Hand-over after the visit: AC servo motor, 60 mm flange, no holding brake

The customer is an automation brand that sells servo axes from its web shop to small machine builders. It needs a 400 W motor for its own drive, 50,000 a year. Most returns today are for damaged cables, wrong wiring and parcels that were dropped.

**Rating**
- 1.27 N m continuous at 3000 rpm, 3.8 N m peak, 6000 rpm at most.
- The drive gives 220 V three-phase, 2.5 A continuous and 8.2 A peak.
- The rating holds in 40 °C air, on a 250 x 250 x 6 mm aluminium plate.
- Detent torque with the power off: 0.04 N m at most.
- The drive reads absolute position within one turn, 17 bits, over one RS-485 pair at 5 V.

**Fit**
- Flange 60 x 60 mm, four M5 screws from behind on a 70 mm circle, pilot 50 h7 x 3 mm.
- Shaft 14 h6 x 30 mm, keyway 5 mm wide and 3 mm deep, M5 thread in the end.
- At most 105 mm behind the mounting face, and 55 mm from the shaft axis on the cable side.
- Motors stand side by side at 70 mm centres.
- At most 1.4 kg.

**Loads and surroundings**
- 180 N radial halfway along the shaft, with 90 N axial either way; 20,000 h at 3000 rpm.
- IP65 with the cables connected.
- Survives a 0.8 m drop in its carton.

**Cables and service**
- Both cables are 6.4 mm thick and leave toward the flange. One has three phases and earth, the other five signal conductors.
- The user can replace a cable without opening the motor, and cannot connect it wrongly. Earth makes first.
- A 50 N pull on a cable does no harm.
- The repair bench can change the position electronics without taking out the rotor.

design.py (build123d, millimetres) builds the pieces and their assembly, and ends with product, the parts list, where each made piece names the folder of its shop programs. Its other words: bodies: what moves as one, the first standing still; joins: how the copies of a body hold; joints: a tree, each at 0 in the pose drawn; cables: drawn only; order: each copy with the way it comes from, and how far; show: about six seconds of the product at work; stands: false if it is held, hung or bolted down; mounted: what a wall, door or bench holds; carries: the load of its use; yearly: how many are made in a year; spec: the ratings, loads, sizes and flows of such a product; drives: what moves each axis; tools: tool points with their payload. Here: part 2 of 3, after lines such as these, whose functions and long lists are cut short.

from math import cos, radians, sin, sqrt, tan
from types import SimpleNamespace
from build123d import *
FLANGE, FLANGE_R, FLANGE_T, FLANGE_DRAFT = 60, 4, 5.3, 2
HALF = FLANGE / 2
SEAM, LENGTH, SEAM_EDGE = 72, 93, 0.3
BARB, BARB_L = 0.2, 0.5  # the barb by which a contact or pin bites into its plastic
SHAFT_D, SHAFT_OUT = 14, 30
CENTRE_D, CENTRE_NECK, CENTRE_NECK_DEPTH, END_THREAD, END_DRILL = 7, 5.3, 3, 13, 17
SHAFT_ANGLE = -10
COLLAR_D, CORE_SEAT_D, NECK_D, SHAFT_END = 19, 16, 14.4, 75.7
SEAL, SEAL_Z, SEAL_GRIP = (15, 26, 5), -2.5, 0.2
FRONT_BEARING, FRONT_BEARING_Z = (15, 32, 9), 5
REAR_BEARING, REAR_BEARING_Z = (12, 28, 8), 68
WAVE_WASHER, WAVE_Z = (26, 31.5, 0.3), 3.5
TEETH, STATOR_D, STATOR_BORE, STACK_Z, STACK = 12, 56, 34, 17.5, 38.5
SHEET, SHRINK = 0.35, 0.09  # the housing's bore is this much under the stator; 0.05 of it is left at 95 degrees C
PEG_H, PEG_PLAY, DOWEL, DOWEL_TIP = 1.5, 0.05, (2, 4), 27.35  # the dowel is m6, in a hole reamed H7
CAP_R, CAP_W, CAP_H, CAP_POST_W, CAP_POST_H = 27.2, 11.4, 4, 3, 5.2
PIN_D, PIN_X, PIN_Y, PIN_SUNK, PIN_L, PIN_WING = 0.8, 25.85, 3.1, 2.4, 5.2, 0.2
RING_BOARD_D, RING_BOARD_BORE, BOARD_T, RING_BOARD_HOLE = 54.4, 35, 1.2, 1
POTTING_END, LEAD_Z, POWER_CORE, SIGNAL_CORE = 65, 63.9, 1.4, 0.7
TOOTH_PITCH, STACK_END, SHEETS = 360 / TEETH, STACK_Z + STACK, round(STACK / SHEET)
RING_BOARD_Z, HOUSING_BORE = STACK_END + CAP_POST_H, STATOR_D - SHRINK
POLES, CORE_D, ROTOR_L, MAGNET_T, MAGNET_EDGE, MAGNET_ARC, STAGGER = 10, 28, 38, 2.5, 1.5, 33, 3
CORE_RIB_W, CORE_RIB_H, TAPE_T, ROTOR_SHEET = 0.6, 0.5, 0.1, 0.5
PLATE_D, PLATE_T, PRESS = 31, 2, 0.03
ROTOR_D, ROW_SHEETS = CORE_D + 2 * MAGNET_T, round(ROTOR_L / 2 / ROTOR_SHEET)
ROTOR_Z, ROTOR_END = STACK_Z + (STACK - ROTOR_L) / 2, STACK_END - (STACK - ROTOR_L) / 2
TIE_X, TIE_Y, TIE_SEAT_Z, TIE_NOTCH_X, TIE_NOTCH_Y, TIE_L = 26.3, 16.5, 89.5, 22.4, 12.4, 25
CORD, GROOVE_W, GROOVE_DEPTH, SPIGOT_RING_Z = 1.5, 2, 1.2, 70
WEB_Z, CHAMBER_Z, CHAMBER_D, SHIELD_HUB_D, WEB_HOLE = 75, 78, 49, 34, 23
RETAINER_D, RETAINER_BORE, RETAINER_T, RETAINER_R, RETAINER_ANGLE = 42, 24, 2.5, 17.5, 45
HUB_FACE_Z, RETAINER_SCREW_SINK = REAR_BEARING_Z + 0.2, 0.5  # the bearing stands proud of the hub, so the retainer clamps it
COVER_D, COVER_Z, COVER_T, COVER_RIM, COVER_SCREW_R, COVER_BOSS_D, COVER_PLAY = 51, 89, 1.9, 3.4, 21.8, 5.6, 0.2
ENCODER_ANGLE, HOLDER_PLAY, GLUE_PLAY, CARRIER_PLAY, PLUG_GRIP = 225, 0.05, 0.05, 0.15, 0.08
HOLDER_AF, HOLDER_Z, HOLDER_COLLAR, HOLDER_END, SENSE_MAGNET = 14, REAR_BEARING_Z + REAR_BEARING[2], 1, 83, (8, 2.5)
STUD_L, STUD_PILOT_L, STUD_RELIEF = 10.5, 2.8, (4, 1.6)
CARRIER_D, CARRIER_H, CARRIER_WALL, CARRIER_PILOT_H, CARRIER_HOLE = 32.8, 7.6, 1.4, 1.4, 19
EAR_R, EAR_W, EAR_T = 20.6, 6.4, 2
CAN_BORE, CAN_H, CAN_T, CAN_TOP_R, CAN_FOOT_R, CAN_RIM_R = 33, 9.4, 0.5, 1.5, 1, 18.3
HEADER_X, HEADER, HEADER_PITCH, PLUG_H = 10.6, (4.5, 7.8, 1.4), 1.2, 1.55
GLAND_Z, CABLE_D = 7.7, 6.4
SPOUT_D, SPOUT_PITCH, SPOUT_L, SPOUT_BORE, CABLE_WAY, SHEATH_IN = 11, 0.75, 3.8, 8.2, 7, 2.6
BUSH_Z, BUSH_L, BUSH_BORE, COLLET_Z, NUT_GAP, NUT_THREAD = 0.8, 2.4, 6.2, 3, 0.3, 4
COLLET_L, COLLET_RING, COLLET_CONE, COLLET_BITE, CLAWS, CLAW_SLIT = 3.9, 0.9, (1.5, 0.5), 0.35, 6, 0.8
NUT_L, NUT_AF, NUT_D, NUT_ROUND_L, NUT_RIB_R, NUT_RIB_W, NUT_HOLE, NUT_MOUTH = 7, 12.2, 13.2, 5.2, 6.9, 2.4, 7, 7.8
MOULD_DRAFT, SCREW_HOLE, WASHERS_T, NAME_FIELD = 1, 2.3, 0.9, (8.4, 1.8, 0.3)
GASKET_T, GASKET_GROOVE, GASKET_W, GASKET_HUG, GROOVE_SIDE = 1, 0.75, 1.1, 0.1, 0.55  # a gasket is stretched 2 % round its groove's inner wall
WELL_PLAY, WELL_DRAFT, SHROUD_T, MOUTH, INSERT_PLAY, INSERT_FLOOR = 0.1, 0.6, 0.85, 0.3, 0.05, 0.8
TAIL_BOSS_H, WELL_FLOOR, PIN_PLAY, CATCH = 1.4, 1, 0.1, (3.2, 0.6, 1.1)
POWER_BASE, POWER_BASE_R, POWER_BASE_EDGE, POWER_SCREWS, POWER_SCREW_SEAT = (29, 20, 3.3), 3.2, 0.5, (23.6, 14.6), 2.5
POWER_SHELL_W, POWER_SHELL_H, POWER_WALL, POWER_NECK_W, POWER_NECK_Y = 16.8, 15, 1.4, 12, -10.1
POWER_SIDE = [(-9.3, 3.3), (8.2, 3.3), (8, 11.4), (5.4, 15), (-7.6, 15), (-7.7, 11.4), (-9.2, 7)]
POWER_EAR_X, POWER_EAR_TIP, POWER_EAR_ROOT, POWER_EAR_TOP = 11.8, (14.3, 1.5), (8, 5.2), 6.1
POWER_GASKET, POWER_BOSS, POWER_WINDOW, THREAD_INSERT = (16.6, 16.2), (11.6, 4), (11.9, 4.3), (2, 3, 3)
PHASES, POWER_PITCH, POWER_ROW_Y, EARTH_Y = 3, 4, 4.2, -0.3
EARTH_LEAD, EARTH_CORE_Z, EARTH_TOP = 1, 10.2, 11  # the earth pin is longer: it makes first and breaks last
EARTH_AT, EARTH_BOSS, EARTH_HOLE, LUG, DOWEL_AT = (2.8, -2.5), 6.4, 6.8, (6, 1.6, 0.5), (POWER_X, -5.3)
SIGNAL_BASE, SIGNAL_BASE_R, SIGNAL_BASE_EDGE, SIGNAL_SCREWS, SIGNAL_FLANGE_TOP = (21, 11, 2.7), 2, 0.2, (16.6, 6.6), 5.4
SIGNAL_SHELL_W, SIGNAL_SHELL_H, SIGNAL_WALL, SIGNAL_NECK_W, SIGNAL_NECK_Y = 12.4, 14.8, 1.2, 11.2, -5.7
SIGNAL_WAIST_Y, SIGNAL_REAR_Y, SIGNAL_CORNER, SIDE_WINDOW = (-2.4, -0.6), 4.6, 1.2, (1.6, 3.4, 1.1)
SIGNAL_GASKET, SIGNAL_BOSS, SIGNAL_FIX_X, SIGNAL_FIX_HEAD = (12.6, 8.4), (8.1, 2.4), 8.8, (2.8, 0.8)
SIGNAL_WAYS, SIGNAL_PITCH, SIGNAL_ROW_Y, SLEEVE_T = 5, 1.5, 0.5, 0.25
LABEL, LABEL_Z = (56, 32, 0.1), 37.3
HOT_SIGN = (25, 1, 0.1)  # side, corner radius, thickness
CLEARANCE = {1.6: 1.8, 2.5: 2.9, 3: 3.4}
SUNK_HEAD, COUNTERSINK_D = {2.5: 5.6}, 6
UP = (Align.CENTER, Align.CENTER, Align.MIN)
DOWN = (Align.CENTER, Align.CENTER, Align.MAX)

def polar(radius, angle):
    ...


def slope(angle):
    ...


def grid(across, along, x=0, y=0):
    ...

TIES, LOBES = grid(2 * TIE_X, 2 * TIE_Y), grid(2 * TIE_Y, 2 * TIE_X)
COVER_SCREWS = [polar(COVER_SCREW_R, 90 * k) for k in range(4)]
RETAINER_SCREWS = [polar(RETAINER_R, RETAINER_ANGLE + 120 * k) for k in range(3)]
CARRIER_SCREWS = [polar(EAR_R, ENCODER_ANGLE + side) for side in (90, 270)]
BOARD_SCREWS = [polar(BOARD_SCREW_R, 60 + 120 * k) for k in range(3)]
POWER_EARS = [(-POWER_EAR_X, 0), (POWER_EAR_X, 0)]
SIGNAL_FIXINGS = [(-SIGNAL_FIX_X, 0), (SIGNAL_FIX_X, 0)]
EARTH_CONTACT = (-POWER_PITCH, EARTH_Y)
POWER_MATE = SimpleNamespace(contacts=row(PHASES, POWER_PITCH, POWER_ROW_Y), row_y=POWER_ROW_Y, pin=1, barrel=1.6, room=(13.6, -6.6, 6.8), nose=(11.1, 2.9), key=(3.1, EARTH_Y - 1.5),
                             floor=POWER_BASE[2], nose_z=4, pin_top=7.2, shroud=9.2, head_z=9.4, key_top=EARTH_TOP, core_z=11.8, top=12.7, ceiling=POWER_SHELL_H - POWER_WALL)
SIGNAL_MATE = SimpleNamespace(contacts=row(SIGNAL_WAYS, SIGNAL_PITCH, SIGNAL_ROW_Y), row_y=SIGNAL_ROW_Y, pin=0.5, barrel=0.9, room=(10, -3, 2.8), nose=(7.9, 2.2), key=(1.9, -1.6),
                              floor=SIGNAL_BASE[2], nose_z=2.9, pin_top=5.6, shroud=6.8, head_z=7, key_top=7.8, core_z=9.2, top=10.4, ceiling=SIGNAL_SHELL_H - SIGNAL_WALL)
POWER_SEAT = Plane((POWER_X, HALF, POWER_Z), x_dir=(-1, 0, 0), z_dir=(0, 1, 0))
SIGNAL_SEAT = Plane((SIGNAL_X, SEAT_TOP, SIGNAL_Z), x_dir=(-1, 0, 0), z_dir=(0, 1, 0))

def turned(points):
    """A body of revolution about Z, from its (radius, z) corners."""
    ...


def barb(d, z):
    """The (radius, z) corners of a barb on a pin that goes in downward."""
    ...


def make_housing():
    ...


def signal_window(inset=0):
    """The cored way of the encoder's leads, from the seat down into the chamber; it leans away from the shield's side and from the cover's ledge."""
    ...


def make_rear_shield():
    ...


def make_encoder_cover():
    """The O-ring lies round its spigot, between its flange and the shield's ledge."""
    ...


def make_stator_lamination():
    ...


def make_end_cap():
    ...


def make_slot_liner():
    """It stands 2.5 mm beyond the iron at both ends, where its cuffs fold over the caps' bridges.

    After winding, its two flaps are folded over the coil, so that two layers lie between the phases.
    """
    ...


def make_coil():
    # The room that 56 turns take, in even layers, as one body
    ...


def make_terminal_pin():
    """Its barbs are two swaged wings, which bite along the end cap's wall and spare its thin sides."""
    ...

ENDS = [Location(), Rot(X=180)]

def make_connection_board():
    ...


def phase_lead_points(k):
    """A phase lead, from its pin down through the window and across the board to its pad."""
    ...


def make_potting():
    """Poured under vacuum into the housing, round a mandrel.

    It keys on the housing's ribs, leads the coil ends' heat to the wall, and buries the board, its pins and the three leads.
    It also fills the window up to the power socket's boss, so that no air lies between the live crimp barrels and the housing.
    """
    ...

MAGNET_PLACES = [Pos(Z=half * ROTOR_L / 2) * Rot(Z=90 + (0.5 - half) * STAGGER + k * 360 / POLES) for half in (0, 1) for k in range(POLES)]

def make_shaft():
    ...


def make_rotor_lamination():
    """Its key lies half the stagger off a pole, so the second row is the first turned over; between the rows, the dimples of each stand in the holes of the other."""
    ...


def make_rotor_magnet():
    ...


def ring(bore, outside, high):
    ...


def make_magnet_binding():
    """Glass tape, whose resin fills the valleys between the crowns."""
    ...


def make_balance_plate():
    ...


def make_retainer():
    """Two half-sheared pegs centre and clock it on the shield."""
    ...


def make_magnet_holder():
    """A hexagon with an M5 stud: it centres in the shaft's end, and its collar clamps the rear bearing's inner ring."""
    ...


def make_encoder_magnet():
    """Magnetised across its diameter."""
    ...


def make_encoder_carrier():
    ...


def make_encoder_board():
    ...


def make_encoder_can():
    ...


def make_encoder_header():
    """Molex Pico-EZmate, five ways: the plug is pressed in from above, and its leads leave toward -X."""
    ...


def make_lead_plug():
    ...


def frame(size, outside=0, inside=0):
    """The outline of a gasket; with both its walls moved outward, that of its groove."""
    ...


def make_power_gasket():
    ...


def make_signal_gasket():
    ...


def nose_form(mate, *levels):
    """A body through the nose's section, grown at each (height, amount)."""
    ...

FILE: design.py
def socket_body(base, corner, edge, seal, boss, mate):
    """A flanged socket with a gasket groove on each face and a boss that enters the motor.

    Its shroud stands above the pins: it guards them, and guides the plug's nose before they meet.
    """
    wide, deep, high = base
    lean, wall = (mate.shroud - high) * slope(WELL_DRAFT), WELL_PLAY + SHROUD_T
    with BuildPart() as socket:
        with BuildSketch():
            RectangleRounded(wide, deep, corner)
        extrude(amount=high, taper=MOULD_DRAFT)
        fillet(socket.edges().group_by(Axis.Z)[-1], edge)
        for z in (0, high - GASKET_GROOVE):
            extrude(Pos(Z=z) * frame(seal, GROOVE_SIDE, GASKET_HUG), amount=GASKET_GROOVE, mode=Mode.SUBTRACT)
        with BuildSketch():
            with Locations((0, mate.row_y)):
                RectangleRounded(*boss, boss[1] / 2 - 0.1)
        extrude(amount=-TAIL_BOSS_H, taper=MOULD_DRAFT)
        add(nose_form(mate, (high, wall), (mate.shroud, wall - lean)))
        add(nose_form(mate, (high, WELL_PLAY), (mate.shroud - 2 * MOUTH, WELL_PLAY + lean), (mate.shroud, WELL_PLAY + lean + MOUTH)), mode=Mode.SUBTRACT)
        with Locations(*[(x, y, -TAIL_BOSS_H) for x, y in mate.contacts]):  # the crimped pins go in from below, and are sealed in with epoxy
            Cylinder((mate.barrel + PIN_PLAY) / 2, TAIL_BOSS_H + high - WELL_FLOOR, align=UP, mode=Mode.SUBTRACT)
            Cylinder((mate.pin + PIN_PLAY) / 2, TAIL_BOSS_H + high, align=UP, mode=Mode.SUBTRACT)
    return socket.part


def make_power_socket():
    high = POWER_BASE[2]
    with BuildPart() as socket:
        add(socket_body(POWER_BASE, POWER_BASE_R, POWER_BASE_EDGE, POWER_GASKET, POWER_BOSS, POWER_MATE))
        with Locations(*[(x, y, high) for x, y in grid(*POWER_SCREWS)]):
            CounterBoreHole(SCREW_HOLE / 2, 1.85, high - POWER_SCREW_SEAT)
        with Locations(*POWER_EARS):  # for the brass inserts that take the plug's screws
            Hole(THREAD_INSERT[1] / 2)
        with Locations(EARTH_AT):  # for the housing's earth boss
            Cone(EARTH_HOLE / 2, EARTH_HOLE / 2 + high * slope(MOULD_DRAFT), high, align=UP, mode=Mode.SUBTRACT)
        with Locations((*EARTH_CONTACT, high)):  # for the earth pin's foot, and its lug's way through the shroud
            Cylinder((POWER_MATE.barrel + PIN_PLAY) / 2, high - WELL_FLOOR, align=DOWN, mode=Mode.SUBTRACT)
        with BuildSketch(Plane.XY.offset(high)):
            with Locations(EARTH_CONTACT):
                Rectangle(POWER_PITCH, LUG[1] + 0.2, align=(Align.MIN, Align.CENTER))
        extrude(amount=POWER_MATE.shroud, taper=-WELL_DRAFT, mode=Mode.SUBTRACT)
        with Locations(DOWEL_AT):  # it keeps the stator's dowel in
            Cylinder(DOWEL[0] / 2 + 0.1, DOWEL_TIP + DOWEL[1] - HALF + 0.05, align=UP, mode=Mode.SUBTRACT)
    return socket.part


def make_signal_socket():
    """Two screws of its own hold it; their heads lie in the side windows."""
    with BuildPart() as socket:
        add(socket_body(SIGNAL_BASE, SIGNAL_BASE_R, SIGNAL_BASE_EDGE, SIGNAL_GASKET, SIGNAL_BOSS, SIGNAL_MATE))
        with Locations(*grid(*SIGNAL_SCREWS)):
            Hole(SCREW_HOLE / 2)
        with Locations(*SIGNAL_FIXINGS):
            Hole(CLEARANCE[1.6] / 2)
        with BuildSketch(Plane.XY.offset(SIGNAL_BASE[2])):
            with PolarLocations(SIGNAL_FIX_X + 1.5, 2):
                RectangleRounded(SIGNAL_FIX_HEAD[0] + 3.2, SIDE_WINDOW[1], 1.4)
        extrude(amount=-SIDE_WINDOW[2], mode=Mode.SUBTRACT)
    return socket.part


def spout(neck_y, floor):
    """The gland's spout before the neck, with a moulded M11 x 0.75 thread."""
    with BuildPart() as part:
        with BuildSketch(Plane.XZ.offset(SPOUT_L - neck_y)):
            with Locations((0, GLAND_Z)):
                Circle(SPOUT_D / 2)
        extrude(amount=-SPOUT_L)
        with BuildSketch(Plane.XZ.offset(-neck_y)):  # its root in the neck
            with Locations((0, GLAND_Z)):
                Circle(SPOUT_D / 2)
            with Locations((0, floor)):
                Rectangle(SPOUT_D, SPOUT_D, align=(Align.CENTER, Align.MAX), mode=Mode.SUBTRACT)
        extrude(amount=-0.5)
    return part.part


def cable_way(neck_y, inside_y):
    """The seat of the rubber bush, and the cable's way through the neck."""
    with BuildPart() as way:
        with BuildSketch(Plane.XZ.offset(SPOUT_L - neck_y)):
            with Locations((0, GLAND_Z)):
                Circle(SPOUT_BORE / 2)
        extrude(amount=BUSH_Z - SPOUT_L, taper=MOULD_DRAFT)
        with BuildSketch(Plane.XZ.offset(BUSH_Z - neck_y)):
            with Locations((0, GLAND_Z)):
                Circle(CABLE_WAY / 2)
        extrude(amount=neck_y - BUSH_Z - inside_y, taper=MOULD_DRAFT)
    return way.part


def shell_room(mate):
    """The inside of a plug's shell, with a lead-in for the socket's shroud. At the rear its ceiling comes down on the insert and its contacts."""
    wide, front, rear = mate.room
    with BuildPart() as room:
        for z, grow in ((mate.floor, MOUTH), (mate.floor + 2 * MOUTH, 0), (mate.ceiling, 0)):
            grow -= (z - mate.floor) * slope(MOULD_DRAFT)
            with BuildSketch(Plane.XY.offset(z)):
                with Locations((0, (front + rear) / 2)):
                    RectangleRounded(wide + 2 * grow, rear - front + 2 * grow, 0.9 + grow)
        loft(ruled=True)
        with BuildSketch(Plane.YZ):
            Polygon((mate.row_y, mate.top), (rear, mate.top), (rear, mate.ceiling), (mate.row_y - 0.7 * (mate.ceiling - mate.top), mate.ceiling), align=None)
        extrude(amount=wide, both=True, mode=Mode.SUBTRACT)
    return room.part


def catch(mate, play=0):
    """The tongue on the back of a plug's insert; with play, its pocket in the shell's rear wall.

    The insert goes up into the shell and is pushed back until the tongue is home. In the socket it cannot move forward, so the tongue takes the pull of unplugging.
    """
    wide, deep, high = CATCH
    with BuildPart() as tongue:
        with Locations((0, mate.room[2] - 0.5, mate.head_z)):
            Box(wide + 2 * play, deep + 0.35 + play, high + play, align=(Align.CENTER, Align.MIN, Align.MIN))
    return tongue.part


def power_bevel(play=0):
    """The wall behind the power shell's sloping back."""
    (low_y, low_z), (high_y, high_z) = POWER_SIDE[2:4]
    with BuildPart() as wall:
        with BuildSketch(Plane.YZ):
            Polygon((low_y - POWER_WALL - play, low_z), (low_y - POWER_WALL + 1, low_z - 1.4), (low_y, high_z), (high_y - POWER_WALL - play, high_z), align=None)
        extrude(amount=POWER_SHELL_W, both=True)
    return wall.part


def power_room():
    return shell_room(POWER_MATE) - power_bevel()


def make_power_shell():
    floor = POWER_BASE[2]
    with BuildPart() as shell:
        with BuildSketch(Plane.YZ):
            Polygon(*POWER_SIDE, align=None)
        extrude(amount=POWER_SHELL_W, both=True)
        with BuildSketch(Plane.XY.offset(floor)):
            Rectangle(POWER_SHELL_W, FLANGE)
        extrude(amount=POWER_SHELL_H, taper=MOULD_DRAFT, mode=Mode.INTERSECT)
        fillet(shell.edges().filter_by(lambda e: e.center().Z > floor + 1 and abs(e.center().X) > 1), 0.7)
        with BuildSketch(Plane.XY.offset(floor)):  # neck
            with Locations((0, POWER_NECK_Y)):
                Rectangle(POWER_NECK_W, 4, align=(Align.CENTER, Align.MIN))
        extrude(amount=POWER_SHELL_H - floor, taper=MOULD_DRAFT)
        with BuildSketch(Plane.XY.offset(floor)) as ears:
            front = [(x, -y) for x, y in (POWER_EAR_ROOT, POWER_EAR_TIP)] + [POWER_EAR_TIP, POWER_EAR_ROOT]
            Polygon(*front, *[(-x, -y) for x, y in front], align=None)
            fillet(ears.vertices().filter_by(lambda v: abs(v.X) > POWER_EAR_X), 1.5)
        extrude(amount=POWER_EAR_TOP - floor, taper=MOULD_DRAFT)
        add(spout(POWER_NECK_Y, floor))
        add(catch(POWER_MATE, INSERT_PLAY), mode=Mode.SUBTRACT)
        add(power_room(), mode=Mode.SUBTRACT)
        add(cable_way(POWER_NECK_Y, -5), mode=Mode.SUBTRACT)
        with Locations(*POWER_EARS):
            Hole(SCREW_HOLE / 2)
        with Locations((0, POWER_NECK_Y + 2.2, POWER_SHELL_H)):  # name field
            Box(*NAME_FIELD, align=DOWN, mode=Mode.SUBTRACT)
    return shell.part


def make_signal_shell():
    floor = SIGNAL_BASE[2]
    with BuildPart() as shell:
        with BuildSketch(Plane.XY.offset(floor)) as plan:
            half, neck = SIGNAL_SHELL_W / 2, SIGNAL_NECK_W / 2
            side = [(neck, SIGNAL_NECK_Y), (neck, SIGNAL_WAIST_Y[0]), (half, SIGNAL_WAIST_Y[1]), (half, SIGNAL_REAR_Y - SIGNAL_CORNER), (half - SIGNAL_CORNER, SIGNAL_REAR_Y)]
            Polygon(*side, *[(-x, y) for x, y in side[::-1]], align=None)
            fillet(plan.vertices().filter_by(lambda v: v.Y > 0), 1.5)
        extrude(amount=SIGNAL_SHELL_H - floor, taper=MOULD_DRAFT)
        fillet(shell.edges().group_by(Axis.Z)[-1], 0.5)
        with BuildSketch(Plane.XY.offset(floor)):
            RectangleRounded(SIGNAL_BASE[0] + 0.2, SIGNAL_BASE[1] + 0.2, SIGNAL_BASE_R)
        extrude(amount=SIGNAL_FLANGE_TOP - floor, taper=MOULD_DRAFT)
        add(spout(SIGNAL_NECK_Y, floor))
        add(catch(SIGNAL_MATE, INSERT_PLAY), mode=Mode.SUBTRACT)
        add(shell_room(SIGNAL_MATE), mode=Mode.SUBTRACT)
        add(cable_way(SIGNAL_NECK_Y, -1.5), mode=Mode.SUBTRACT)
        with Locations(*grid(*SIGNAL_SCREWS)):
            Hole(SCREW_HOLE / 2)
        with Locations(*[(side * SIGNAL_BASE[0] / 2, 0, floor) for side in (-1, 1)]):
            Box(*SIDE_WINDOW, align=UP, mode=Mode.SUBTRACT)
        with Locations((0, SIGNAL_NECK_Y + 2.2, SIGNAL_SHELL_H)):  # name field
            Box(*NAME_FIELD, align=DOWN, mode=Mode.SUBTRACT)
    return shell.part


def contact_cavity(mate, core_z):
    """A funnel for the pin, the contact's seat, and a slot by which its core leaves toward the gland."""
    entry, seat = mate.pin / 2 + 0.06, mate.nose_z + INSERT_FLOOR
    with BuildPart() as cavity:
        add(turned([(0, mate.nose_z), (entry + MOUTH, mate.nose_z), (entry, mate.nose_z + 2 * MOUTH), (entry, seat), (mate.barrel / 2, seat),
                    (mate.barrel / 2 + (mate.top - seat) * slope(WELL_DRAFT), mate.top), (0, mate.top)]))
        with BuildSketch(Plane.XY.offset(core_z - mate.barrel / 2)):
            Rectangle(mate.barrel * 0.9, mate.nose[1], align=(Align.CENTER, Align.MAX))
        extrude(amount=mate.top - core_z + mate.barrel / 2, taper=-WELL_DRAFT, mode=Mode.ADD)
    return cavity.part


def plug_insert(mate):
    """The block that holds a plug's contacts. Its nose enters the socket; its head fits the shell at both sides, at the rear and on top."""
    lean, narrow = (mate.head_z - mate.nose_z) * slope(WELL_DRAFT), (mate.head_z - mate.floor) * slope(MOULD_DRAFT) + INSERT_PLAY
    front, rear = mate.row_y - mate.nose[1] / 2 - 0.2, mate.room[2] - narrow
    with BuildPart() as insert:
        add(nose_form(mate, (mate.nose_z, -0.15), (mate.nose_z + MOUTH, 0), (mate.head_z, lean), (mate.key_top, lean - 0.03)))
        with BuildSketch(Plane.XY.offset(mate.head_z)):
            with Locations((0, (front + rear) / 2)):
                RectangleRounded(mate.room[0] - 2 * narrow, rear - front, 0.8)
        extrude(amount=mate.top - mate.head_z, taper=MOULD_DRAFT)
        add(catch(mate))
        with Locations(*mate.contacts):
            add(contact_cavity(mate, mate.core_z), mode=Mode.SUBTRACT)
    return insert.part


def make_power_insert():
    with BuildPart() as insert:
        add(plug_insert(POWER_MATE))
        add(power_bevel(INSERT_PLAY), mode=Mode.SUBTRACT)
        with Locations(EARTH_CONTACT):
            add(contact_cavity(POWER_MATE, EARTH_CORE_Z), mode=Mode.SUBTRACT)
    return insert.part


def make_signal_insert():
    return plug_insert(SIGNAL_MATE)


def make_gland_nut():
    """Its cone closes the collet, and pushes it against the bush."""
    tip, (run, fall) = COLLET_Z + COLLET_L - NUT_GAP, COLLET_CONE
    with BuildPart() as nut:
        for z in (0, NUT_L):
            with BuildSketch(Plane.XY.offset(z)) as hexagon:
                RegularPolygon(NUT_AF / 2 + (NUT_L - z) * slope(MOULD_DRAFT), 6, major_radius=False)
                fillet(hexagon.vertices(), 2.5)
        loft(ruled=True)
        Cone(NUT_D / 2, NUT_D / 2 - NUT_ROUND_L * slope(MOULD_DRAFT), NUT_ROUND_L, align=UP)
        with PolarLocations(NUT_RIB_R - NUT_RIB_W / 2, 6):
            Cone(NUT_RIB_W / 2 + 0.1, NUT_RIB_W / 2, NUT_L - 0.4, align=UP)
        add(turned([(0, 0), (SPOUT_D / 2, 0), (SPOUT_D / 2, NUT_THREAD), (NUT_HOLE / 2 + (tip - NUT_THREAD) * fall / run, NUT_THREAD), (NUT_HOLE / 2, tip),
                    (NUT_MOUTH / 2, NUT_L), (0, NUT_L)]), mode=Mode.SUBTRACT)
    return nut.part


def make_gland_bush():
    """Drawn free. The spout, its floor and the collet shut it in on all sides, so all its squeeze goes into the cable's sheath."""
    return turned([(BUSH_BORE / 2, 0), (SPOUT_BORE / 2 - 0.05, 0), (SPOUT_BORE / 2, BUSH_L), (BUSH_BORE / 2, BUSH_L)])


def collet_bore():
    """The collet's inside, which narrows to the claws' teeth."""
    free, bite = CABLE_D / 2 + 0.1, CABLE_D / 2 - COLLET_BITE
    return turned([(0, 0), (free + 0.05, 0), (free, COLLET_L / 2), (bite, COLLET_L - 0.3), (bite, COLLET_L), (0, COLLET_L)])


def make_gland_collet():
    """Six claws bite the sheath; a pull on the cable draws them further into the nut's cone."""
    run, fall = COLLET_CONE
    with BuildPart() as collet:
        add(turned([(0, 0), (SPOUT_BORE / 2 - 0.05, 0), (NUT_HOLE / 2 + fall, COLLET_L - run), (NUT_HOLE / 2, COLLET_L), (0, COLLET_L)]))
        add(collet_bore(), mode=Mode.SUBTRACT)
        with BuildSketch(Plane.XY.offset(COLLET_RING)):
            with PolarLocations(SPOUT_BORE / 2, CLAWS):
                Rectangle(SPOUT_BORE / 2, CLAW_SLIT)
        extrude(amount=COLLET_L, taper=-MOULD_DRAFT, mode=Mode.SUBTRACT)
    return collet.part


def contact_pin(mate):
    """A crimp barrel, which goes in upward against the well's floor, and the pin; the epoxy keys in the barrel's groove."""
    r, barrel, shoulder, cup = mate.pin / 2, mate.barrel / 2, mate.floor - WELL_FLOOR, mate.floor - WELL_FLOOR - 0.3
    return turned([(0, cup), (barrel * 0.6, cup), (barrel * 0.6, -TAIL_BOSS_H), (barrel, -TAIL_BOSS_H), (barrel, 0), (barrel - 0.1, 0), (barrel, BARB_L), (barrel, shoulder),
                   (r, shoulder), (r, mate.pin_top - r), (r / 2, mate.pin_top), (0, mate.pin_top)])


def make_earth_pin():
    """A pin contact on a ring lug, whose ring lies on the housing's earth boss."""
    ring_d, strap, thick = LUG
    r, foot, floor, top = POWER_MATE.pin / 2, POWER_MATE.barrel / 2, POWER_MATE.floor, POWER_MATE.pin_top + EARTH_LEAD
    with BuildPart() as earth:
        with BuildSketch(Plane.XY.offset(floor)):
            with Locations(((EARTH_CONTACT[0] + EARTH_AT[0] - 1) / 2, EARTH_Y)):
                SlotCenterToCenter(EARTH_AT[0] - 1 - EARTH_CONTACT[0], strap)
            with Locations(EARTH_AT):
                Circle(ring_d / 2)
                Circle(1.6, mode=Mode.SUBTRACT)
        extrude(amount=thick)
        with Locations(EARTH_CONTACT):
            add(turned([(0, WELL_FLOOR + 0.2), (foot, WELL_FLOOR + 0.2), (foot, floor), (r, floor), (r, top - r), (r / 2, top), (0, top)]))
    return earth.part


def contact_socket(mate, top):
    """Barbed. A contact of the row reaches the shell's ceiling, so that its pin cannot push it out."""
    r, barrel, mouth, depth = mate.pin / 2, mate.barrel / 2, mate.nose_z + INSERT_FLOOR, mate.pin_top + EARTH_LEAD + 0.5
    return turned([(r + 0.1, mouth), (barrel, mouth), *barb(2 * barrel, mouth + 2 * BARB_L), (barrel, top), (0, top), (0, depth), (r, depth), (r, mouth + 0.2)])


def make_label():
    with BuildPart() as label:
        with BuildSketch():
            RectangleRounded(*LABEL[:2], 1)
        extrude(amount=LABEL[2])
    return label.part


def make_hot_sign():
    """A printed triangle, upright on the encoder cover and clear of its screws."""
    side, corner, thick = HOT_SIGN
    with BuildPart() as sign:
        with BuildSketch() as outline:
            Polygon(*[polar(side / sqrt(3), 90 + 120 * k) for k in range(3)], align=None)
            fillet(outline.vertices(), corner)
        extrude(amount=thick)
    return sign.part


# ---------------------------------------------------------------- standard parts


def bearing_rings(size):
    # The row of balls is a bead on the outer ring, which runs in the inner ring's race
    bore, outside, width = size
    split, r, edge, ball = (bore + 0.32 * (outside - bore)) / 2, outside / 2, 0.3, (outside - bore) * 0.14
    with BuildPart() as inner:
        add(ring(bore, 2 * split, width))
        with Locations((0, 0, width / 2)):
            Torus((bore + outside) / 4, ball + 0.02, mode=Mode.SUBTRACT)
    with BuildPart() as outer:
        add(turned([(split + edge, 0), (r - edge, 0), (r, edge), (r, width - edge), (r - edge, width), (split + edge, width)]))
        with Locations((0, 0, width / 2)):
            Torus((bore + outside) / 4, ball)
    return inner.part, outer.part


def make_oil_seal():
    lip, r, wide = SEAL[0] / 2, (SEAL[1] + SEAL_GRIP) / 2, SEAL[2]
    return turned([(lip, 0), (lip + 0.7, 0), (lip + 1, 0.5), (lip + 1.6, 0.5), (lip + 1.8, 0.15), (r - 1.4, 0.15), (r - 1.2, 0), (r - 0.3, 0), (r, 0.3), (r, wide - 0.5), (r - 0.3, wide), (r - 1.3, wide),
                   (r - 1.3, 1.5), (lip + 1.9, 1.5), (lip + 1.9, wide - 0.6), (lip + 0.5, wide - 0.6), (lip - 0.2, wide - 1.5), (lip + 0.8, 1.6), (lip + 0.6, 0.9), (lip, 0.3)])


def make_wave_washer():
    """Three waves, drawn at its fitted height."""
    bore, outside, t = WAVE_WASHER
    rise = FRONT_BEARING_Z - WAVE_Z - t + 0.2
    with BuildPart() as washer:
        for k in range(37):
            angle = 10 * k
            with BuildSketch(Plane((*polar((bore + outside) / 4, angle), t / 2 - 0.1 + rise * (1 - cos(radians(3 * angle))) / 2), x_dir=(*polar(1, angle), 0), z_dir=(*polar(1, angle + 90), 0))):
                Rectangle((outside - bore) / 2, t)
            if k % 6 == 0 and k:
                last = washer.pending_faces[-1], washer.pending_face_planes[-1]
                loft()
                if k < 36:
                    add(last[0])
    return washer.part


def o_ring(bore):
    with BuildPart() as seal:
        Torus((bore + CORD) / 2, CORD / 2)
    return seal.part


def make_dowel():
    r, long = DOWEL[0] / 2, DOWEL[1]
    return turned([(0, 0), (r - 0.2, 0), (r, 0.2), (r, long - 0.2), (r - 0.2, long), (0, long)])


def make_lead_sleeve():
    """It lines the cast way of the encoder's leads."""
    with BuildPart() as sleeve:
        add(signal_window())
        add(signal_window(SLEEVE_T), mode=Mode.SUBTRACT)
        split(bisect_by=SIGNAL_SEAT.offset(-TAIL_BOSS_H - 0.6), keep=Keep.BOTTOM)
        Cylinder(CHAMBER_D / 2 - 0.5, LENGTH, align=UP, mode=Mode.SUBTRACT)
    return sleeve.part


def make_thread_insert():
    bore, outside, long = THREAD_INSERT
    with BuildPart() as insert:
        Cylinder(outside / 2, long, align=DOWN)
        Hole(bore / 2)
    return insert.part


def pan_screw(d, long, head, high, washers=0):
    """A pan head screw with a cross recess; z = 0 bears on the work. With washers, they are captive under its head."""
    top = washers + high
    with BuildPart() as screw:
        with BuildSketch(Plane.XZ) as section:
            Polygon((0, washers - long), (d * 0.38, washers - long), (d / 2, washers - long + d * 0.12), (d / 2, washers), (head / 2, washers), (head / 2, top), (0, top), align=None)
            fillet(section.vertices().sort_by_distance((head / 2, top))[0], high * 0.55)
        revolve(axis=Axis.Z)
        if washers:
            add(turned([(0, 0), (d, 0), (d, 0.35), (d * 0.7, 0.35), (d * 0.7, 0.45), (d * 0.9, 0.45), (d * 0.9, washers - 0.1), (d * 0.7, washers - 0.1), (d * 0.7, washers), (0, washers)]))
        for turn in (0, 90):
            with BuildSketch(Plane.XZ.rotated((0, 0, turn))):
                Polygon((-head * 0.3, top), (-head * 0.1, top - high * 0.8), (head * 0.1, top - high * 0.8), (head * 0.3, top), align=None)
            extrude(amount=d * 0.11, both=True, mode=Mode.SUBTRACT)
    return screw.part


def socket_screw(d, long, profile, top, key):
    with BuildPart() as screw:
        add(turned([(0, -long), (d * 0.38, -long), (d / 2, d * 0.12 - long), *profile, (0, top)]))
        with BuildSketch(Plane.XY.offset(top)):
            RegularPolygon(key / 2, 6, major_radius=False)
        extrude(amount=-0.44 * d, mode=Mode.SUBTRACT)
    return screw.part


def cap_screw(long):
    """ISO 4762, M3."""
    return socket_screw(3, long, [(1.5, 0), (2.75, 0), (2.75, 2.7), (2.5, 3)], 3, 2.5)

def sunk_screw(d, long):
    """ISO 10642."""
    head = SUNK_HEAD[d] / 2
    return socket_screw(d, long, [(d / 2, d / 2 - head), (head, 0)], 0, d - 1)


# ---------------------------------------------------------------- places

MOTOR = Plane((0, 0, HALF), x_dir=(-1, 0, 0), z_dir=(0, 1, 0)).location
ROTOR = MOTOR * Rot(Z=SHAFT_ANGLE)
POWER = MOTOR * POWER_SEAT.location
SIGNAL = MOTOR * SIGNAL_SEAT.location
ENCODER = MOTOR * Pos(Z=CHAMBER_Z) * Rot(Z=ENCODER_ANGLE)
BOARD = ENCODER * Pos(Z=CARRIER_H + BOARD_T) * Rot(X=180)
HEADER_PLACE = ENCODER * Pos(HEADER_X, 0, CARRIER_H + BOARD_T)
SEGMENTS = [MOTOR * Rot(Z=k * TOOTH_PITCH) * Pos(Z=STACK_Z + STACK / 2) for k in range(TEETH)]
GLANDS = [POWER * Pos(0, POWER_NECK_Y, GLAND_Z) * Rot(X=90), SIGNAL * Pos(0, SIGNAL_NECK_Y, GLAND_Z) * Rot(X=90)]
NUT_ANGLES = (12, 35)

if __name__ == "__main__":
    front_inner, front_outer = bearing_rings(FRONT_BEARING)
    rear_inner, rear_outer = bearing_rings(REAR_BEARING)
    stator_lamination, end_cap, slot_liner, coil, terminal_pin = make_stator_lamination(), make_end_cap(), make_slot_liner(), make_coil(), make_terminal_pin()
    rotor_lamination, rotor_magnet, balance_plate = make_rotor_lamination(), make_rotor_magnet(), make_balance_plate()
    power_gasket, signal_gasket = make_power_gasket(), make_signal_gasket()
    gland_nut, gland_bush, gland_collet = make_gland_nut(), make_gland_bush(), make_gland_collet()
    power_pin, power_contact = contact_pin(POWER_MATE), contact_socket(POWER_MATE, POWER_MATE.top)
    signal_pin, signal_contact = contact_pin(SIGNAL_MATE), contact_socket(SIGNAL_MATE, SIGNAL_MATE.top)
    shield_screw, retainer_screw, cover_screw = cap_screw(TIE_L), sunk_screw(2.5, 12), sunk_screw(2.5, 10)
    carrier_screw, board_screw = pan_screw(2.5, 6, 5, 2.1), pan_screw(2.2, 6.5, 4.2, 1.8)
    base_screw, fixing_screw, thread_insert = pan_screw(2, 5, 3.5, 1.3), pan_screw(1.6, 5, *SIGNAL_FIX_HEAD), make_thread_insert()
    power_screw, signal_screw = pan_screw(2, 6, 3.2, 1.4, WASHERS_T), pan_screw(2, 10, 3.2, 1.4, WASHERS_T)

    assembly = Compound(children=[
        MOTOR * make_housing(),  # Housing-1
        MOTOR * make_rear_shield(),  # Rear shield-1
        MOTOR * Pos(Z=COVER_Z) * make_encoder_cover(),  # Encoder cover-1
        MOTOR * Pos(-HALF, 0, LABEL_Z) * Rot(Y=-90) * make_label(),  # Rating label-1
        MOTOR * Pos(Z=LENGTH) * make_hot_sign(),  # Hot-surface sign-1
        *[MOTOR * Pos(x, y, TIE_SEAT_Z) * shield_screw for x, y in TIES],  # Shield screw
        *[MOTOR * Pos(x, y, LENGTH) * cover_screw for x, y in COVER_SCREWS],  # Cover screw
        MOTOR * Pos(Z=SPIGOT_RING_Z) * o_ring(53.5),  # Shield O-ring-1
        MOTOR * Pos(Z=(COVER_Z + LENGTH - COVER_T) / 2) * o_ring(48.5),  # Cover O-ring-1
        MOTOR * Pos(Z=SEAL_Z) * make_oil_seal(),  # Oil seal-1
        MOTOR * Pos(Z=WAVE_Z) * make_wave_washer(),  # Wave washer-1
        MOTOR * Pos(Z=FRONT_BEARING_Z) * front_outer,  # Front bearing outer ring-1
        MOTOR * Pos(Z=FRONT_BEARING_Z) * front_inner,  # Front bearing inner ring-1
        MOTOR * Pos(Z=REAR_BEARING_Z) * rear_outer,  # Rear bearing outer ring-1
        MOTOR * Pos(Z=REAR_BEARING_Z) * rear_inner,  # Rear bearing inner ring-1
        MOTOR * Pos(Z=REAR_BEARING_Z - RETAINER_T) * make_retainer(),  # Bearing retainer-1
        *[MOTOR * Pos(x, y, CHAMBER_Z - RETAINER_SCREW_SINK) * retainer_screw for x, y in RETAINER_SCREWS],  # Retainer screw

        *[segment * Pos(Z=k * SHEET - STACK / 2) * stator_lamination for segment in SEGMENTS for k in range(SHEETS)],  # Stator lamination
        *[segment * end * Pos(Z=STACK / 2) * end_cap for segment in SEGMENTS for end in ENDS],  # End cap
        *[segment * end * slot_liner for segment in SEGMENTS for end in ENDS],  # Slot liner
        *[segment * coil for segment in SEGMENTS],  # Coil
        *[segment * Pos(PIN_X, y, STACK / 2 + CAP_H - PIN_SUNK) * terminal_pin for segment in SEGMENTS for y in (-PIN_Y, PIN_Y)],  # Terminal pin
        MOTOR * Pos(Z=RING_BOARD_Z) * make_connection_board(),  # Connection board-1
        MOTOR * make_potting(),  # Potting-1
        POWER * Pos(*DOWEL_AT, DOWEL_TIP - HALF) * make_dowel(),  # Stator dowel-1

        ROTOR * make_shaft(),  # Shaft-1
        *[ROTOR * Pos(Z=z) * balance_plate for z in (ROTOR_Z - PLATE_T, ROTOR_END)],  # Balance plate
        *[ROTOR * Pos(Z=ROTOR_Z + (k + 0.5) * ROTOR_SHEET) * Rot(Y=180 * (k // ROW_SHEETS)) * rotor_lamination for k in range(2 * ROW_SHEETS)],  # Rotor lamination
        *[ROTOR * Pos(Z=ROTOR_Z) * place * rotor_magnet for place in MAGNET_PLACES],  # Rotor magnet
        ROTOR * Pos(Z=ROTOR_Z) * make_magnet_binding(),  # Magnet binding-1

        ROTOR * make_magnet_holder(),  # Magnet holder-1
        ROTOR * Pos(Z=HOLDER_END - SENSE_MAGNET[1]) * make_encoder_magnet(),  # Encoder magnet-1
        ENCODER * make_encoder_carrier(),  # Encoder carrier-1
        BOARD * make_encoder_board(),  # Encoder board-1
        HEADER_PLACE * make_encoder_header(),  # Encoder header-1
        HEADER_PLACE * make_lead_plug(),  # Lead plug-1
        *[ENCODER * Pos(x, y, CARRIER_H + BOARD_T) * board_screw for x, y in BOARD_SCREWS],  # Board screw
        ENCODER * Pos(Z=EAR_T) * make_encoder_can(),  # Encoder can-1
        *[MOTOR * Pos(x, y, CHAMBER_Z + EAR_T + CAN_T) * carrier_screw for x, y in CARRIER_SCREWS],  # Carrier screw

        POWER * make_power_socket(),  # Power socket-1
        POWER * make_power_shell(),  # Power plug shell-1
        POWER * make_power_insert(),  # Power plug insert-1
        *[POWER * Pos(Z=z) * power_gasket for z in (GASKET_GROOVE - GASKET_T, POWER_BASE[2] - GASKET_GROOVE)],  # Power gasket
        *[POWER * Pos(x, y) * power_pin for x, y in POWER_MATE.contacts],  # Power pin
        *[POWER * Pos(x, y) * power_contact for x, y in POWER_MATE.contacts],  # Power contact
        POWER * make_earth_pin(),  # Earth lug-1
        POWER * Pos(*EARTH_CONTACT) * contact_socket(POWER_MATE, EARTH_TOP),  # Earth contact-1
        POWER * Pos(*EARTH_AT, POWER_BASE[2] + LUG[2]) * pan_screw(3, 6, 5.6, 2.4, WASHERS_T),  # Earth screw-1
        *[POWER * Pos(x, y, POWER_BASE[2]) * thread_insert for x, y in POWER_EARS],  # Thread insert
        *[POWER * Pos(x, y, POWER_SCREW_SEAT) * base_screw for x, y in grid(*POWER_SCREWS)],  # Socket screw
        MOTOR * make_lead_sleeve(),  # Lead sleeve-1
        SIGNAL * make_signal_socket(),  # Encoder socket-1
        *[SIGNAL * Pos(x, y, SIGNAL_BASE[2] - SIDE_WINDOW[2]) * fixing_screw for x, y in SIGNAL_FIXINGS],  # Encoder socket screw
        SIGNAL * make_signal_shell(),  # Encoder plug shell-1
        SIGNAL * make_signal_insert(),  # Encoder plug insert-1
        *[SIGNAL * Pos(Z=z) * signal_gasket for z in (GASKET_GROOVE - GASKET_T, SIGNAL_BASE[2] - GASKET_GROOVE)],  # Encoder gasket
        *[SIGNAL * Pos(x, y) * signal_pin for x, y in SIGNAL_MATE.contacts],  # Signal pin
        *[SIGNAL * Pos(x, y) * signal_contact for x, y in SIGNAL_MATE.contacts],  # Signal contact
        *[POWER * Pos(x, y, POWER_EAR_TOP) * power_screw for x, y in POWER_EARS],  # Power plug screw
        *[SIGNAL * Pos(x, y, SIGNAL_FLANGE_TOP) * signal_screw for x, y in grid(*SIGNAL_SCREWS)],  # Encoder plug screw
        *[gland * Pos(Z=BUSH_Z) * gland_bush for gland in GLANDS],  # Gland bush
        *[gland * Pos(Z=COLLET_Z) * gland_collet for gland in GLANDS],  # Gland collet
        *[gland * Pos(Z=NUT_GAP) * Rot(Z=angle) * gland_nut for gland, angle in zip(GLANDS, NUT_ANGLES)],  # Gland nut
    ])


REAR, FRONT, ABOVE, BELOW = [0, 1, 0], [0, -1, 0], [0, 0, 1], [0, 0, -1]
BLACK, BLACK_PLASTIC = "#2b2b2b paint", "#262626 plastic"
NYLON = "PA6-GF30 V0"


def copies(name, count, first=1):
    return [f"{name}-{k}" for k in range(first, first + count)]


def point(place, x=0, y=0, z=0):
    return [round(v, 3) for v in (place * Pos(x, y, z)).position]


def way(place, x=0, y=0, z=0):
    return [round(v, 6) for v in (place * Pos(x, y, z)).position - place.position]


def put(names, side=None, travel=None, **how):
    step = {"put": [names] if isinstance(names, str) else names, **how}
    return step | {"from": side, "travel": travel} if side else step


def made(folder, material, finish, **more):
    return {"folder": folder, "material": material, "finish": finish, **more}


def bought(name, material, finish, **more):
    return {"bought": name, "material": material, "finish": finish, **more}


def thread(male, d, pitch, start, end):
    return [{"male": male, "d": d, "pitch": pitch, "from": start, "to": end}]


def screw_thread(d, pitch, tip, start=0):
    return thread(True, d, pitch, [0, 0, -start], [0, 0, -tip])


def spout_thread(neck_y):
    return thread(True, SPOUT_D, SPOUT_PITCH, [0, neck_y - SPOUT_L, GLAND_Z], [0, neck_y - NUT_GAP, GLAND_Z])


def lead(d, colour, *points):
    return {"d": d, "finish": f"{colour} plastic", "through": [["frame", *p] for p in points]}


def segment_stack(k):
    return copies("Stator lamination", SHEETS, k * SHEETS + 1)


def segment_joins(k):
    stack, pins, caps, liners = segment_stack(k), *(copies(name, 2, 2 * k + 1) for name in ("Terminal pin", "End cap", "Slot liner"))
    # The die presses the sheets together by their tabs. A laser seam, 0.4 deep, runs down the vee outside each joint of the ring.
    # The shrink fit is made with retaining compound, and the potting resin bonds caps, liners and coil.
    return [*[[a, b, "press"] for a, b in zip(stack, stack[1:])], [stack[SHEETS // 2], segment_stack((k + 1) % TEETH)[SHEETS // 2], "weld"],
            [stack[0], "Housing-1", "glue"], [caps[0], stack[-1], "glue"], [caps[1], stack[0], "glue"],
            *[[f"Coil-{k + 1}", piece, "glue"] for piece in liners + caps],
            *[[pin, other, how] for pin in pins for other, how in ((caps[0], "press"), (f"Coil-{k + 1}", "solder"), ("Connection board-1", "solder"))]]


def stacked(name, sheets):
    """A stack as it leaves its die, which presses each sheet into the one before."""
    return {"group": name, "steps": [put(sheets[0]), *[put(sheet, REAR, 2) for sheet in sheets[1:]]]}


def segment_steps(k):
    segment = SEGMENTS[k]
    return {"group": f"segment {k + 1}", "steps": [
        stacked(f"stack {k + 1}", segment_stack(k)), put(f"@stack {k + 1}"),
        put(f"End cap-{2 * k + 1}", REAR, 8), put(f"End cap-{2 * k + 2}", FRONT, 8),
        put(f"Slot liner-{2 * k + 1}", way(segment, y=1), 8), put(f"Slot liner-{2 * k + 2}", way(segment, y=-1), 8),
        put(copies("Terminal pin", 2, 2 * k + 1), REAR, 8), put(f"Coil-{k + 1}", in_place="wound")]}


def plug_steps(name, contacts, number):
    return {"group": f"{name.lower()} plug", "steps": [
        put(f"{name} plug insert-1"), put(contacts, ABOVE, 12), put(f"{name} plug shell-1", path=[[0, CATCH[1] + 0.2, 0], [0, 0, 15]]),
        put(f"Gland bush-{number}", FRONT, 8), put(f"Gland collet-{number}", FRONT, 8), put(f"Gland nut-{number}", FRONT, 8)]}


CORE, MAGNETS = copies("Rotor lamination", 2 * ROW_SHEETS), copies("Rotor magnet", 2 * POLES)
ROWS = CORE[:ROW_SHEETS], CORE[ROW_SHEETS:]

POWER_CONTACTS, SIGNAL_CONTACTS = [*copies("Power contact", PHASES), "Earth contact-1"], copies("Signal contact", SIGNAL_WAYS)
POWER_COLOURS, SIGNAL_COLOURS = ("red", "white", "black", "green"), ("grey", "purple", "blue", "black", "red")


def phase_lead(k):
    start, *run = phase_lead_points(k)
    return lead(POWER_CORE, POWER_COLOURS[k], [point(MOTOR, *start), BELOW], *[[point(MOTOR, *place)] for place in run])


def signal_lead(k):
    """From its pin down the cast way, up on to the can, across it in a bow of slack, and down through its window to the plug."""
    (x, y), across, over = SIGNAL_MATE.contacts[k], k - (SIGNAL_WAYS - 1) / 2, EAR_T + CAN_H + 0.8
    side, mouth = across * (SIGNAL_CORE + 0.2), HEADER_PLACE * Pos(-HEADER[0] / 2, across * HEADER_PITCH, PLUG_H - 0.65)
    return lead(SIGNAL_CORE, SIGNAL_COLOURS[k], [point(SIGNAL, x, y, -TAIL_BOSS_H), BELOW], [point(SIGNAL, 0.8 + side, -0.5, -7), BELOW], [point(SIGNAL, 1.2 + side, -0.5, -13 + side / 2)],
                [point(ENCODER, -18.5, side - 1, over - 1.4)], [point(ENCODER, -13.5, side + 2.5, over)], [point(ENCODER, -7, side + 5, over)],
                [point(ENCODER, 1.5, side + 1, over)], [point(mouth), way(mouth, x=1)])


def plug_cores(place, mate, start, level, ends, d, colours):
    """The cores from the end of a cable's sheath to the plug's contacts; from y = level on they run straight."""
    rise = mate.core_z - GLAND_Z - d
    return [lead(d, colour, [point(place, x * 0.35, start, z - rise), REAR], [point(place, x, level, z), REAR], [point(place, x, y - mate.barrel / 2, z), REAR])
            for (x, y, z), colour in zip(ends, colours)]


POWER_RUN = [(-0.9, 35.5, 73.5), (-2.1, 33, 82.3), (-3.6, 33, 95.3), (-7.8, 35, 109.9), (-11.9, 38, 126.1), (-12.4, 42, 143.1), (-9, 46, 157.4), (-3.1, 49, 170.7), (1.5, 51, 178)]
SIGNAL_RUN = [(-14.6, 67.5, 75), (-13.5, 64, 82.7), (-12.4, 62, 92.6), (-10.7, 62, 111.4), (-10.4, 62, 132.2), (-8.6, 62, 152.5), (-5.1, 62, 166.2), (-1.2, 62, 175.5)]
CABLES = [
    *[lead(CABLE_D, "#2b2b2b", [point(gland, z=-SHEATH_IN), FRONT], [point(gland, z=NUT_L), FRONT], *[[p] for p in run]) for gland, run in zip(GLANDS, (POWER_RUN, SIGNAL_RUN))],
    *plug_cores(POWER, POWER_MATE, POWER_NECK_Y + SHEATH_IN, -2.6, [*[(x, y, POWER_MATE.core_z) for x, y in POWER_MATE.contacts], (*EARTH_CONTACT, EARTH_CORE_Z)], POWER_CORE, POWER_COLOURS),
    *plug_cores(SIGNAL, SIGNAL_MATE, SIGNAL_NECK_Y + SHEATH_IN, -0.9, [(x, y, SIGNAL_MATE.core_z) for x, y in SIGNAL_MATE.contacts], SIGNAL_CORE, SIGNAL_COLOURS),
    *[phase_lead(k) for k in range(PHASES)],
    *[signal_lead(k) for k in range(SIGNAL_WAYS)],
]

product = {
    "name": "400 W AC servo motor, 60 mm flange",
    "yearly": 50000,
    "pieces": {
        "Housing": made("housing", "aluminium A380", BLACK),
        "Rear shield": made("rear_shield", "aluminium A380", BLACK),
        "Encoder cover": made("encoder_cover", "PBT-GF30", BLACK_PLASTIC),
        "Rating label": made("rating_label", "PET", "white plastic"),
        "Shaft": made("shaft", "steel C45", "steel", threads=thread(False, 5, 0.8, [0, 0, CENTRE_NECK_DEPTH - SHAFT_OUT], [0, 0, END_THREAD - SHAFT_OUT])
                      + thread(False, 5, 0.8, [0, 0, SHAFT_END - CENTRE_NECK_DEPTH], [0, 0, SHAFT_END - END_THREAD])),
        "Stator lamination": made("stator_lamination", "electrical steel M270-35A", "steel"),
        "End cap": made("end_cap", "PPS-GF40", "#d8c9a3 plastic"),
        "Connection board": made("connection_board", "FR4", "green plastic"),
        "Rotor lamination": made("rotor_lamination", "electrical steel M400-50A", "steel"),
        "Balance plate": made("balance_plate", "brass C260", "brass"),
        "Bearing retainer": made("bearing_retainer", "structural steel S355", "zinc steel"),
        "Magnet holder": made("magnet_holder", "brass C360", "brass", threads=thread(True, 5, 0.8, [0, 0, HOLDER_Z - STUD_L], [0, 0, HOLDER_Z - STUD_PILOT_L - STUD_RELIEF[1]])),
        "Encoder carrier": made("encoder_carrier", "PBT-GF30", BLACK_PLASTIC),
        "Encoder board": made("encoder_board", "FR4", "green plastic"),
        "Encoder can": made("encoder_can", "steel DC01", "zinc steel"),
        "Power socket": made("power_socket", NYLON, BLACK_PLASTIC),
        "Power plug shell": made("power_plug_shell", NYLON, BLACK_PLASTIC, threads=spout_thread(POWER_NECK_Y)),
        "Power plug insert": made("power_plug_insert", NYLON, BLACK_PLASTIC),
        "Power gasket": made("power_gasket", "rubber NBR", "black rubber"),
        "Encoder socket": made("encoder_socket", NYLON, BLACK_PLASTIC),
        "Encoder plug shell": made("encoder_plug_shell", NYLON, BLACK_PLASTIC, threads=spout_thread(SIGNAL_NECK_Y)),
        "Encoder plug insert": made("encoder_plug_insert", NYLON, BLACK_PLASTIC),
        "Encoder gasket": made("encoder_gasket", "rubber NBR", "black rubber"),
        "Gland nut": made("gland_nut", NYLON, BLACK_PLASTIC, threads=thread(False, SPOUT_D, SPOUT_PITCH, [0, 0, 0], [0, 0, NUT_THREAD])),
        "Gland bush": made("gland_bush", "rubber NBR", "black rubber"),
        "Gland collet": made("gland_collet", "PA6 V0", BLACK_PLASTIC),
        "Coil": bought("enamelled copper wire 0.53 mm, class H, wound to 56 turns, 2.5 A", "copper", "copper", grams=11),  # only the wire is bought; the maker winds it
        "Slot liner": bought("creased DMD slot insulation 0.2 mm, class F, from the reel", "PET", "white plastic", flexible=True),  # film between two fleeces, cut off on the line
        "Potting": bought("class F filled epoxy potting resin", "epoxy", "clear", grams=32),
        "Terminal pin": bought("tinned barbed terminal pin 0.8 x 5.2, two swaged wings", "phosphor bronze", "zinc steel"),
        "Rotor magnet": bought("NdFeB N42SH arc magnet, crowned, 19 x 2.5, nickel-plated", "steel", "chrome", grams=2.7),
        "Magnet binding": bought("resin-impregnated glass banding tape 0.1 mm", "glass", "clear", grams=0.7),
        "Encoder magnet": {"bought": "MAGNET 8x2.5"},  # the kind that is magnetised across its diameter, grade N35SH
        "Encoder header": bought("Molex Pico-EZmate 78171-0005 header, 5 ways, 105 C", "PA6", "#e8e0cc plastic", grams=0.2),
        "Lead plug": bought("Molex Pico-EZmate 78172-0005 keyed plug, 5 ways, 105 C", "PA6", "white plastic", grams=0.1),
        "Front bearing outer ring": {"bought": "BEARING 6002"},
        "Front bearing inner ring": {"bought": "BEARING 6002"},
        "Rear bearing outer ring": {"bought": "BEARING 6001"},
        "Rear bearing inner ring": {"bought": "BEARING 6001"},
        "Wave washer": bought("bearing preload wave washer 26 x 31.5 x 0.3, free height 3", "spring steel", "blackened steel", flexible=True),
        "Oil seal": bought("radial shaft seal TC 15 x 26 x 5 FKM", "rubber FKM", "black rubber", grams=3),  # its steel case and garter spring lie in the rubber
        "Shield O-ring": {"bought": "ORING 53.5x1.5"},
        "Cover O-ring": {"bought": "ORING 48.5x1.5"},
        "Hot-surface sign": bought("self-adhesive hot-surface warning sign ISO 7010-W017, 25 mm, printed polyester, for 120 C", "PET", "#f5c400 plastic"),
        "Lead sleeve": bought("silicone sleeving 7 x 0.25, class H, from the reel", "silicone", "white rubber"),
        "Earth lug": bought("earth pin contact 1 mm, leading, on a serrated ring lug M3, tinned", "brass", "zinc steel"),
        "Earth contact": bought("right-angle crimp socket contact 1 mm, short, 10 A, gold-plated", "phosphor bronze", "brass"),
        "Power pin": bought("crimp pin contact 1 mm, 10 A, gold-plated", "brass", "brass"),
        "Power contact": bought("right-angle crimp socket contact 1 mm, 10 A, gold-plated", "phosphor bronze", "brass"),
        "Signal pin": bought("crimp pin contact 0.5 mm, 1 A, gold-plated", "brass", "brass"),
        "Signal contact": bought("right-angle crimp socket contact 0.5 mm, 1 A, gold-plated", "phosphor bronze", "brass"),
        "Thread insert": {"bought": "INSERT M2x3"},
        # Shield, retainer and carrier screws go in with thread locker.
        "Shield screw": {"bought": "ISO4762 M3x25", "finish": "blackened steel"},
        "Retainer screw": {"bought": "ISO10642 M2.5x12"},
        "Carrier screw": {"bought": "ISO7045 M2.5x6"},
        "Earth screw": bought("pan head earth screw M3 x 6 with captive toothed lock washer and plain washer", "steel", "zinc steel", threads=screw_thread(3, 0.5, 6 - WASHERS_T)),
        "Stator dowel": {"bought": "ISO2338 2x4"},
        "Board screw": {"bought": "TAPPING 2.2x6.5"},
        # The cover's screws stand inside its O-ring, so each has a seal of its own, which lies in a groove of the head
        "Cover screw": bought("countersunk sealing screw M2.5 x 10 with an O-ring under its head", "steel", "blackened steel", threads=screw_thread(2.5, 0.45, 10, 1.55)),
        # The socket's screws pass through the housing's wall outside the gasket, so their threads are sealed.
        "Socket screw": bought("JIS B 1111 pan head screw M2 x 5, thread coated with sealing adhesive to DIN 267-27", "steel", "chrome", threads=screw_thread(2, 0.4, 5)),
        "Encoder socket screw": bought("JCIS 10-70 pan head screw M1.6 x 5, class 3", "steel", "blackened steel", threads=screw_thread(1.6, 0.35, 5)),
        "Power plug screw": bought("pan head screw M2 x 6 with captive spring and plain washers", "steel", "blackened steel", threads=screw_thread(2, 0.4, 6 - WASHERS_T)),
        "Encoder plug screw": bought("pan head screw M2 x 10 with captive spring and plain washers", "steel", "blackened steel", threads=screw_thread(2, 0.4, 10 - WASHERS_T)),
    },
    "bodies": {
        "frame": ["Housing-1"],
        "rotor": ["Shaft-1", *copies("Balance plate", 2), *CORE, *MAGNETS, "Magnet binding-1", "Front bearing inner ring-1", "Rear bearing inner ring-1", "Magnet holder-1", "Encoder magnet-1"],
    },
    "joins": [
        *[join for k in range(TEETH) for join in segment_joins(k)],
        *[[a, b, "press"] for sheets in ROWS for a, b in zip(sheets, sheets[1:])], *[[sheets[0], "Shaft-1", "glue"] for sheets in ROWS],
        *[[magnet, CORE[k // POLES * ROW_SHEETS], "glue"] for k, magnet in enumerate(MAGNETS)],
        *[["Magnet binding-1", magnet, "glue"] for magnet in MAGNETS],
        *[["Potting-1", piece, "glue"] for piece in (*copies("Coil", TEETH), "Housing-1", "Power socket-1")], ["Stator dowel-1", "Housing-1", "press"],
        *[[piece, "Shaft-1", "press"] for piece in (*copies("Balance plate", 2), "Front bearing inner ring-1", "Rear bearing inner ring-1")],
        ["Balance plate-1", CORE[0], "glue"], ["Balance plate-2", CORE[-1], "glue"],
        ["Magnet holder-1", "Shaft-1", "glue"],  # thread locker
        ["Encoder magnet-1", "Magnet holder-1", "glue"],
        ["Oil seal-1", "Housing-1", "press"], ["Rating label-1", "Housing-1", "glue"], ["Hot-surface sign-1", "Encoder cover-1", "glue"],
        ["Lead sleeve-1", "Rear shield-1", "glue"],
        *[[f"{name} plug insert-1", f"{name} plug shell-1", "glue"] for name in ("Power", "Encoder")],  # on all four seating faces, so that its tongue stays home
        *[[insert, "Power socket-1", "press"] for insert in copies("Thread insert", 2)],  # set hot, so that the plastic fills the knurl
        ["Encoder header-1", "Encoder board-1", "solder"], ["Lead plug-1", "Encoder header-1", "press"],
        *[[pin, "Power socket-1", "glue"] for pin in copies("Power pin", PHASES)],
        *[[contact, "Power plug insert-1", "press"] for contact in POWER_CONTACTS],
        *[[pin, "Encoder socket-1", "glue"] for pin in copies("Signal pin", SIGNAL_WAYS)],
        *[[contact, "Encoder plug insert-1", "press"] for contact in SIGNAL_CONTACTS],
    ],
    "joints": [{"name": "shaft", "type": "hinge", "on": "frame", "moves": "rotor", "at": point(MOTOR, z=FRONT_BEARING_Z), "axis": FRONT}],
